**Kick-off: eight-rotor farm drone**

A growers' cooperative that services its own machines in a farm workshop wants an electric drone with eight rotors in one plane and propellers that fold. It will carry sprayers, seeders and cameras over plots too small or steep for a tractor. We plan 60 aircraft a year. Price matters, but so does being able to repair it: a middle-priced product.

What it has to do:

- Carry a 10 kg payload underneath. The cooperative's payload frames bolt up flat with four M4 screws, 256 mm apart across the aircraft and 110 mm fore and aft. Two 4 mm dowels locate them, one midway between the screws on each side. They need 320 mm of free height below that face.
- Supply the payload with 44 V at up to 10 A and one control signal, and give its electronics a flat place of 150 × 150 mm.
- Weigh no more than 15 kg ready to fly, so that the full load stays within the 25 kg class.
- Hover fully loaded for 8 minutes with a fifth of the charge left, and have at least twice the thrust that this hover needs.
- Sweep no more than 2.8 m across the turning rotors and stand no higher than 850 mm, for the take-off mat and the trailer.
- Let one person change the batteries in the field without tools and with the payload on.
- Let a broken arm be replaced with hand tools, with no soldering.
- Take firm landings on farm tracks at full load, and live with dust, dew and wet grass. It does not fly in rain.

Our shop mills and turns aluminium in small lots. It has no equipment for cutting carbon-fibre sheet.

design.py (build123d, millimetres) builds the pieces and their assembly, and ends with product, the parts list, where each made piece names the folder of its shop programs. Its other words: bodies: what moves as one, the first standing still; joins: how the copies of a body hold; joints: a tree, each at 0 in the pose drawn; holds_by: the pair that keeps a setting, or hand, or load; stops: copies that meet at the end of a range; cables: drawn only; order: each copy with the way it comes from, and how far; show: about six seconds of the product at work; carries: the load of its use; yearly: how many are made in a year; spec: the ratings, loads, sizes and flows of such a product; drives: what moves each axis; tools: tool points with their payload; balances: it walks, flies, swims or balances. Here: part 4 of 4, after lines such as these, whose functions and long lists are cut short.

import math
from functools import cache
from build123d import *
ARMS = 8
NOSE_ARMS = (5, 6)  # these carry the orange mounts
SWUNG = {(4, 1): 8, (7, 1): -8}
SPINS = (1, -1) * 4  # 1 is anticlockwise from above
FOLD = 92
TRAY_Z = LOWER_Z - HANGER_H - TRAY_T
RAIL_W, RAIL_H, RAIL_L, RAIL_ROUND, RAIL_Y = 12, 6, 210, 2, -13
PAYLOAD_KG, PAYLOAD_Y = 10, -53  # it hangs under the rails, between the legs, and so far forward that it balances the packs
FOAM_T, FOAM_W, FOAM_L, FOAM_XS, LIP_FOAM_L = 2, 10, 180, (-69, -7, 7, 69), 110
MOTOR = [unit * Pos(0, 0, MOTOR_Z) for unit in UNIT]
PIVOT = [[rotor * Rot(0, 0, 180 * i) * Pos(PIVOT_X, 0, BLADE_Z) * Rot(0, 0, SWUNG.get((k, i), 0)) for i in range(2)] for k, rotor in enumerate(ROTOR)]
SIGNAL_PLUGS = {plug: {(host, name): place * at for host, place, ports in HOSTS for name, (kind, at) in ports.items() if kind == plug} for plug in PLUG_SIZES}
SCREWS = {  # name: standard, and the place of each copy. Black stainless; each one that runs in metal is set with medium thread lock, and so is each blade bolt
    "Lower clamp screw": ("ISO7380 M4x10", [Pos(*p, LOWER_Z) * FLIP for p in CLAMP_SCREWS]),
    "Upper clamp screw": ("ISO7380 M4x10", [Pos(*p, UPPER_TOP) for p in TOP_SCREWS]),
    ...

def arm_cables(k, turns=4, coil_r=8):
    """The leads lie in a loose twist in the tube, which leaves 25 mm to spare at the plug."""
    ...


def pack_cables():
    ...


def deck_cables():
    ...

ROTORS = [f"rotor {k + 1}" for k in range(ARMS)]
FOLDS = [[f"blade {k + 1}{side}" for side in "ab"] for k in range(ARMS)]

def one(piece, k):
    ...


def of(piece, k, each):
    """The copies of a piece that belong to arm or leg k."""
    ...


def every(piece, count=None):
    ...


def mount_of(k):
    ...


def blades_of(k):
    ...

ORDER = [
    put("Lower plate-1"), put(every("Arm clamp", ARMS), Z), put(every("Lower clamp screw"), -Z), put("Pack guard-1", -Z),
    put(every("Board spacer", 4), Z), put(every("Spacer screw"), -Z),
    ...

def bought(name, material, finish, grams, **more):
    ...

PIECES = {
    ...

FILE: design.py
    "GNSS module": bought("GNSS receiver board with patch antenna and compass, 50 mm, 5 V 0.3 W", "FR4", "green", 22),
    "Cradle nut": {"bought": "ISO10511 M4"}, "Holder nut": {"bought": "ISO10511 M3"},
    **{name: {"bought": standard, "material": "stainless steel 304", "finish": "blackened steel"} for name, (standard, _) in SCREWS.items()},
}

JOINS = [
    *([one("Root sleeve", k), one("Arm tube", k), "glue"] for k in range(ARMS)),
    *([one("Sleeve pin", k), one("Root sleeve", k), "press"] for k in range(ARMS)),
    *([clamp, one("Arm tube", k), "clamp"] for k in range(ARMS) for clamp in (one("Arm clamp", k), mount_of(k))),
    *([one(a, k), one(b, k), how] for k in range(ARMS) for a, b, how in (("Stator core", "Motor base", "glue"), ("Motor shaft", "Bell", "press"), ("Flux ring", "Bell", "glue"), ("Magnet set", "Flux ring", "glue"),
                                                                            ("Circlip", "Motor shaft", "snap"))),
    *([one("Gap pad", k), mount_of(k), "glue"] for k in range(ARMS)),  # adhesive on one side
    *([one("Potting", k), mount_of(k), "glue"] for k in range(ARMS)),
    *([one("Motor socket", k), one("Speed controller", k), "solder"] for k in range(ARMS)),
    *([name, bush, "overmould"] for k in range(ARMS) for name, bush in zip(blades_of(k), of("Blade bush", k, 2))),
    *([of(ring, k, 2)[n], one(seat, k), "press"] for k in range(ARMS) for ring, n, seat in (("Bearing outer ring", 0, "Motor base"), ("Bearing inner ring", 1, "Motor shaft"))),  # with retaining compound, like the shaft in the bell
    *([one("Arm socket", k), "Power board-1", "solder"] for k in range(ARMS)),
    *([terminal, "Power board-1", "solder"] for terminal in every("Main terminal", 2)),
    ["Outlet socket-1", "Power board-1", "solder"], ["Hatch edging-1", "Upper plate-1", "glue"],
    *([one("Terminal cover", k), one("Main terminal", k), "press"] for k in range(2)),
    *([one(piece, k), one("Leg tube", k), "clamp"] for k in range(2) for piece in ("Leg socket", "Skid tee")),
    *(join for k in range(2) for join in ([one("Tee pad", k), one("Skid tee", k), "glue"], [one("Pack socket", k), "Plug holder-1", "glue"])),
    *(join for n in range(4) for join in ([one("Skid tube", n), one("Skid tee", n // 2), "glue"], [one("Skid collar", n), one("Skid tube", n), "glue"],
                                          [one("Skid end", n), one("Skid collar", n), "glue"], [one("Cushion", n), one("Skid end", n), "press"])),
    *([foam, "Cradle-1", "glue"] for foam in (*every("Floor foam", len(FOAM_XS)), "Lip foam-1")),
    *([strap, pack, "tie"] for strap in every("Strap", 2) for pack in every("Pack", 2)),  # drawn tight through a buckle and closed by hook and loop
    ["Tail strap-1", "Cradle-1", "tie"],
    *([one(plug, n), f"{host}-1", "press"] for plug, places in SIGNAL_PLUGS.items() for n, (host, _) in enumerate(places)),  # held by its own latch
    *([f"{unit}-1", "Deck-1", "glue"] for unit in ("Data link", "Telemetry radio", "Receiver", "Regulator")),  # double-sided mounting tape
    ["Flight controller-1", "Controller plate-1", "glue"], ["Current sensor-1", "Upper plate-1", "glue"], ["Pack guard-1", "Lower plate-1", "glue"],  # the same tape
    ["Mast-1", "Mast foot-1", "glue"], ["Mast-1", "Mast head-1", "glue"], ["GNSS module-1", "GNSS dish-1", "glue"],
]

TURNING = {"Bell": 1, "Flux ring": 1, "Magnet set": 1, "Motor shaft": 1, "Shim": 1, "Circlip": 1, "Bearing inner ring": 2, "Propeller hub": 1, "Propeller cap": 1,
           "Propeller screw": 4, "Blade bolt": 2, "Blade washer": 4, "Friction spring": 2}
TORQUE_PER_AMP, RATED_AMPS, PEAK_AMPS, TOP_RPM, PEAK_THRUST = 0.064, 22, 40, 5850, 90  # on charged packs a rotor lifts 9.2 kg at the peak current


def fold_range(k, i):
    return [end - SWUNG.get((k, i), 0) for end in (-FOLD, FOLD)]


def folding(angle):
    """Both blades of each rotor swing to one side; at 0 they stand in line."""
    return {FOLDS[k][i]: side * angle - SWUNG.get((k, i), 0) for k in range(ARMS) for i, side in enumerate((1, -1))}


def turning(turns):
    return {rotor: 360 * turns * spin_ for rotor, spin_ in zip(ROTORS, SPINS)}


product = {
    "name": "Eight-rotor farm drone",
    "yearly": 60,
    "pieces": PIECES,
    "bodies": {"frame": ["Lower plate-1"],
               **{ROTORS[k]: [name for piece, each in TURNING.items() for name in of(piece, k, each)] for k in range(ARMS)},
               **{fold: [name, bush] for k in range(ARMS) for fold, name, bush in zip(FOLDS[k], blades_of(k), of("Blade bush", k, 2))}},
    "joins": JOINS,
    "joints": [*({"name": ROTORS[k], "type": "hinge", "on": "frame", "moves": ROTORS[k], "at": list(MOTOR[k].position), "axis": [0, 0, 1]} for k in range(ARMS)),
               *({"name": FOLDS[k][i], "type": "hinge", "on": ROTORS[k], "moves": FOLDS[k][i], "at": list(PIVOT[k][i].position), "axis": [0, 0, 1], "range": fold_range(k, i),
                  "holds_by": [of("Blade washer", k, 4)[2 * i + 1], of("Blade bush", k, 2)[i]]} for k in range(ARMS) for i in range(2))],  # the friction spring presses them together
    "stops": [{"joint": FOLDS[k][i], "at": end, "between": [blades_of(k)[i], one("Propeller hub", k)]} for k in range(ARMS) for i in range(2) for end in fold_range(k, i)],
    "drives": [{"joint": ROTORS[k], "by": [one("Stator core", k), one("Magnet set", k)], "rated": round(TORQUE_PER_AMP * RATED_AMPS, 1), "peak": round(TORQUE_PER_AMP * PEAK_AMPS, 1), "speed": 6 * TOP_RPM, "brake": False}
               for k in range(ARMS)],
    "tools": [{"on": "Tray rail-1", "at": [0, PAYLOAD_Y, TRAY_Z - RAIL_H], "payload_kg": PAYLOAD_KG}],
    "balances": True,  # it flies
    "cables": [*(c for k in range(ARMS) for c in arm_cables(k)), *pack_cables(), *deck_cables()],
    "order": ORDER,
    "show": [{"move": folding(80), "seconds": 0.8},
             {"move": folding(0), "seconds": 0.8},
             {"move": turning(1), "seconds": 1.2, "steady": True},
             {"move": turning(8), "seconds": 3.2, "steady": True}],
    "carries": [{"on": every("Tray rail", 2), "newtons": 10 * PAYLOAD_KG}],
    # As drawn it weighs 16.0 kg and its wiring 0.8. With the full payload it takes off at 26.8 kg; where a 25 kg class limit applies, it is loaded with 8 kg.
    "spec": {"grams": 14800,
             "volts": 44.4,
             "loads": [{"on": one("Motor plate", k), "newtons": PEAK_THRUST, "way": [0, 0, 1], "at": list(MOTOR[k].position)} for k in NOSE_ARMS[:1]]},
}
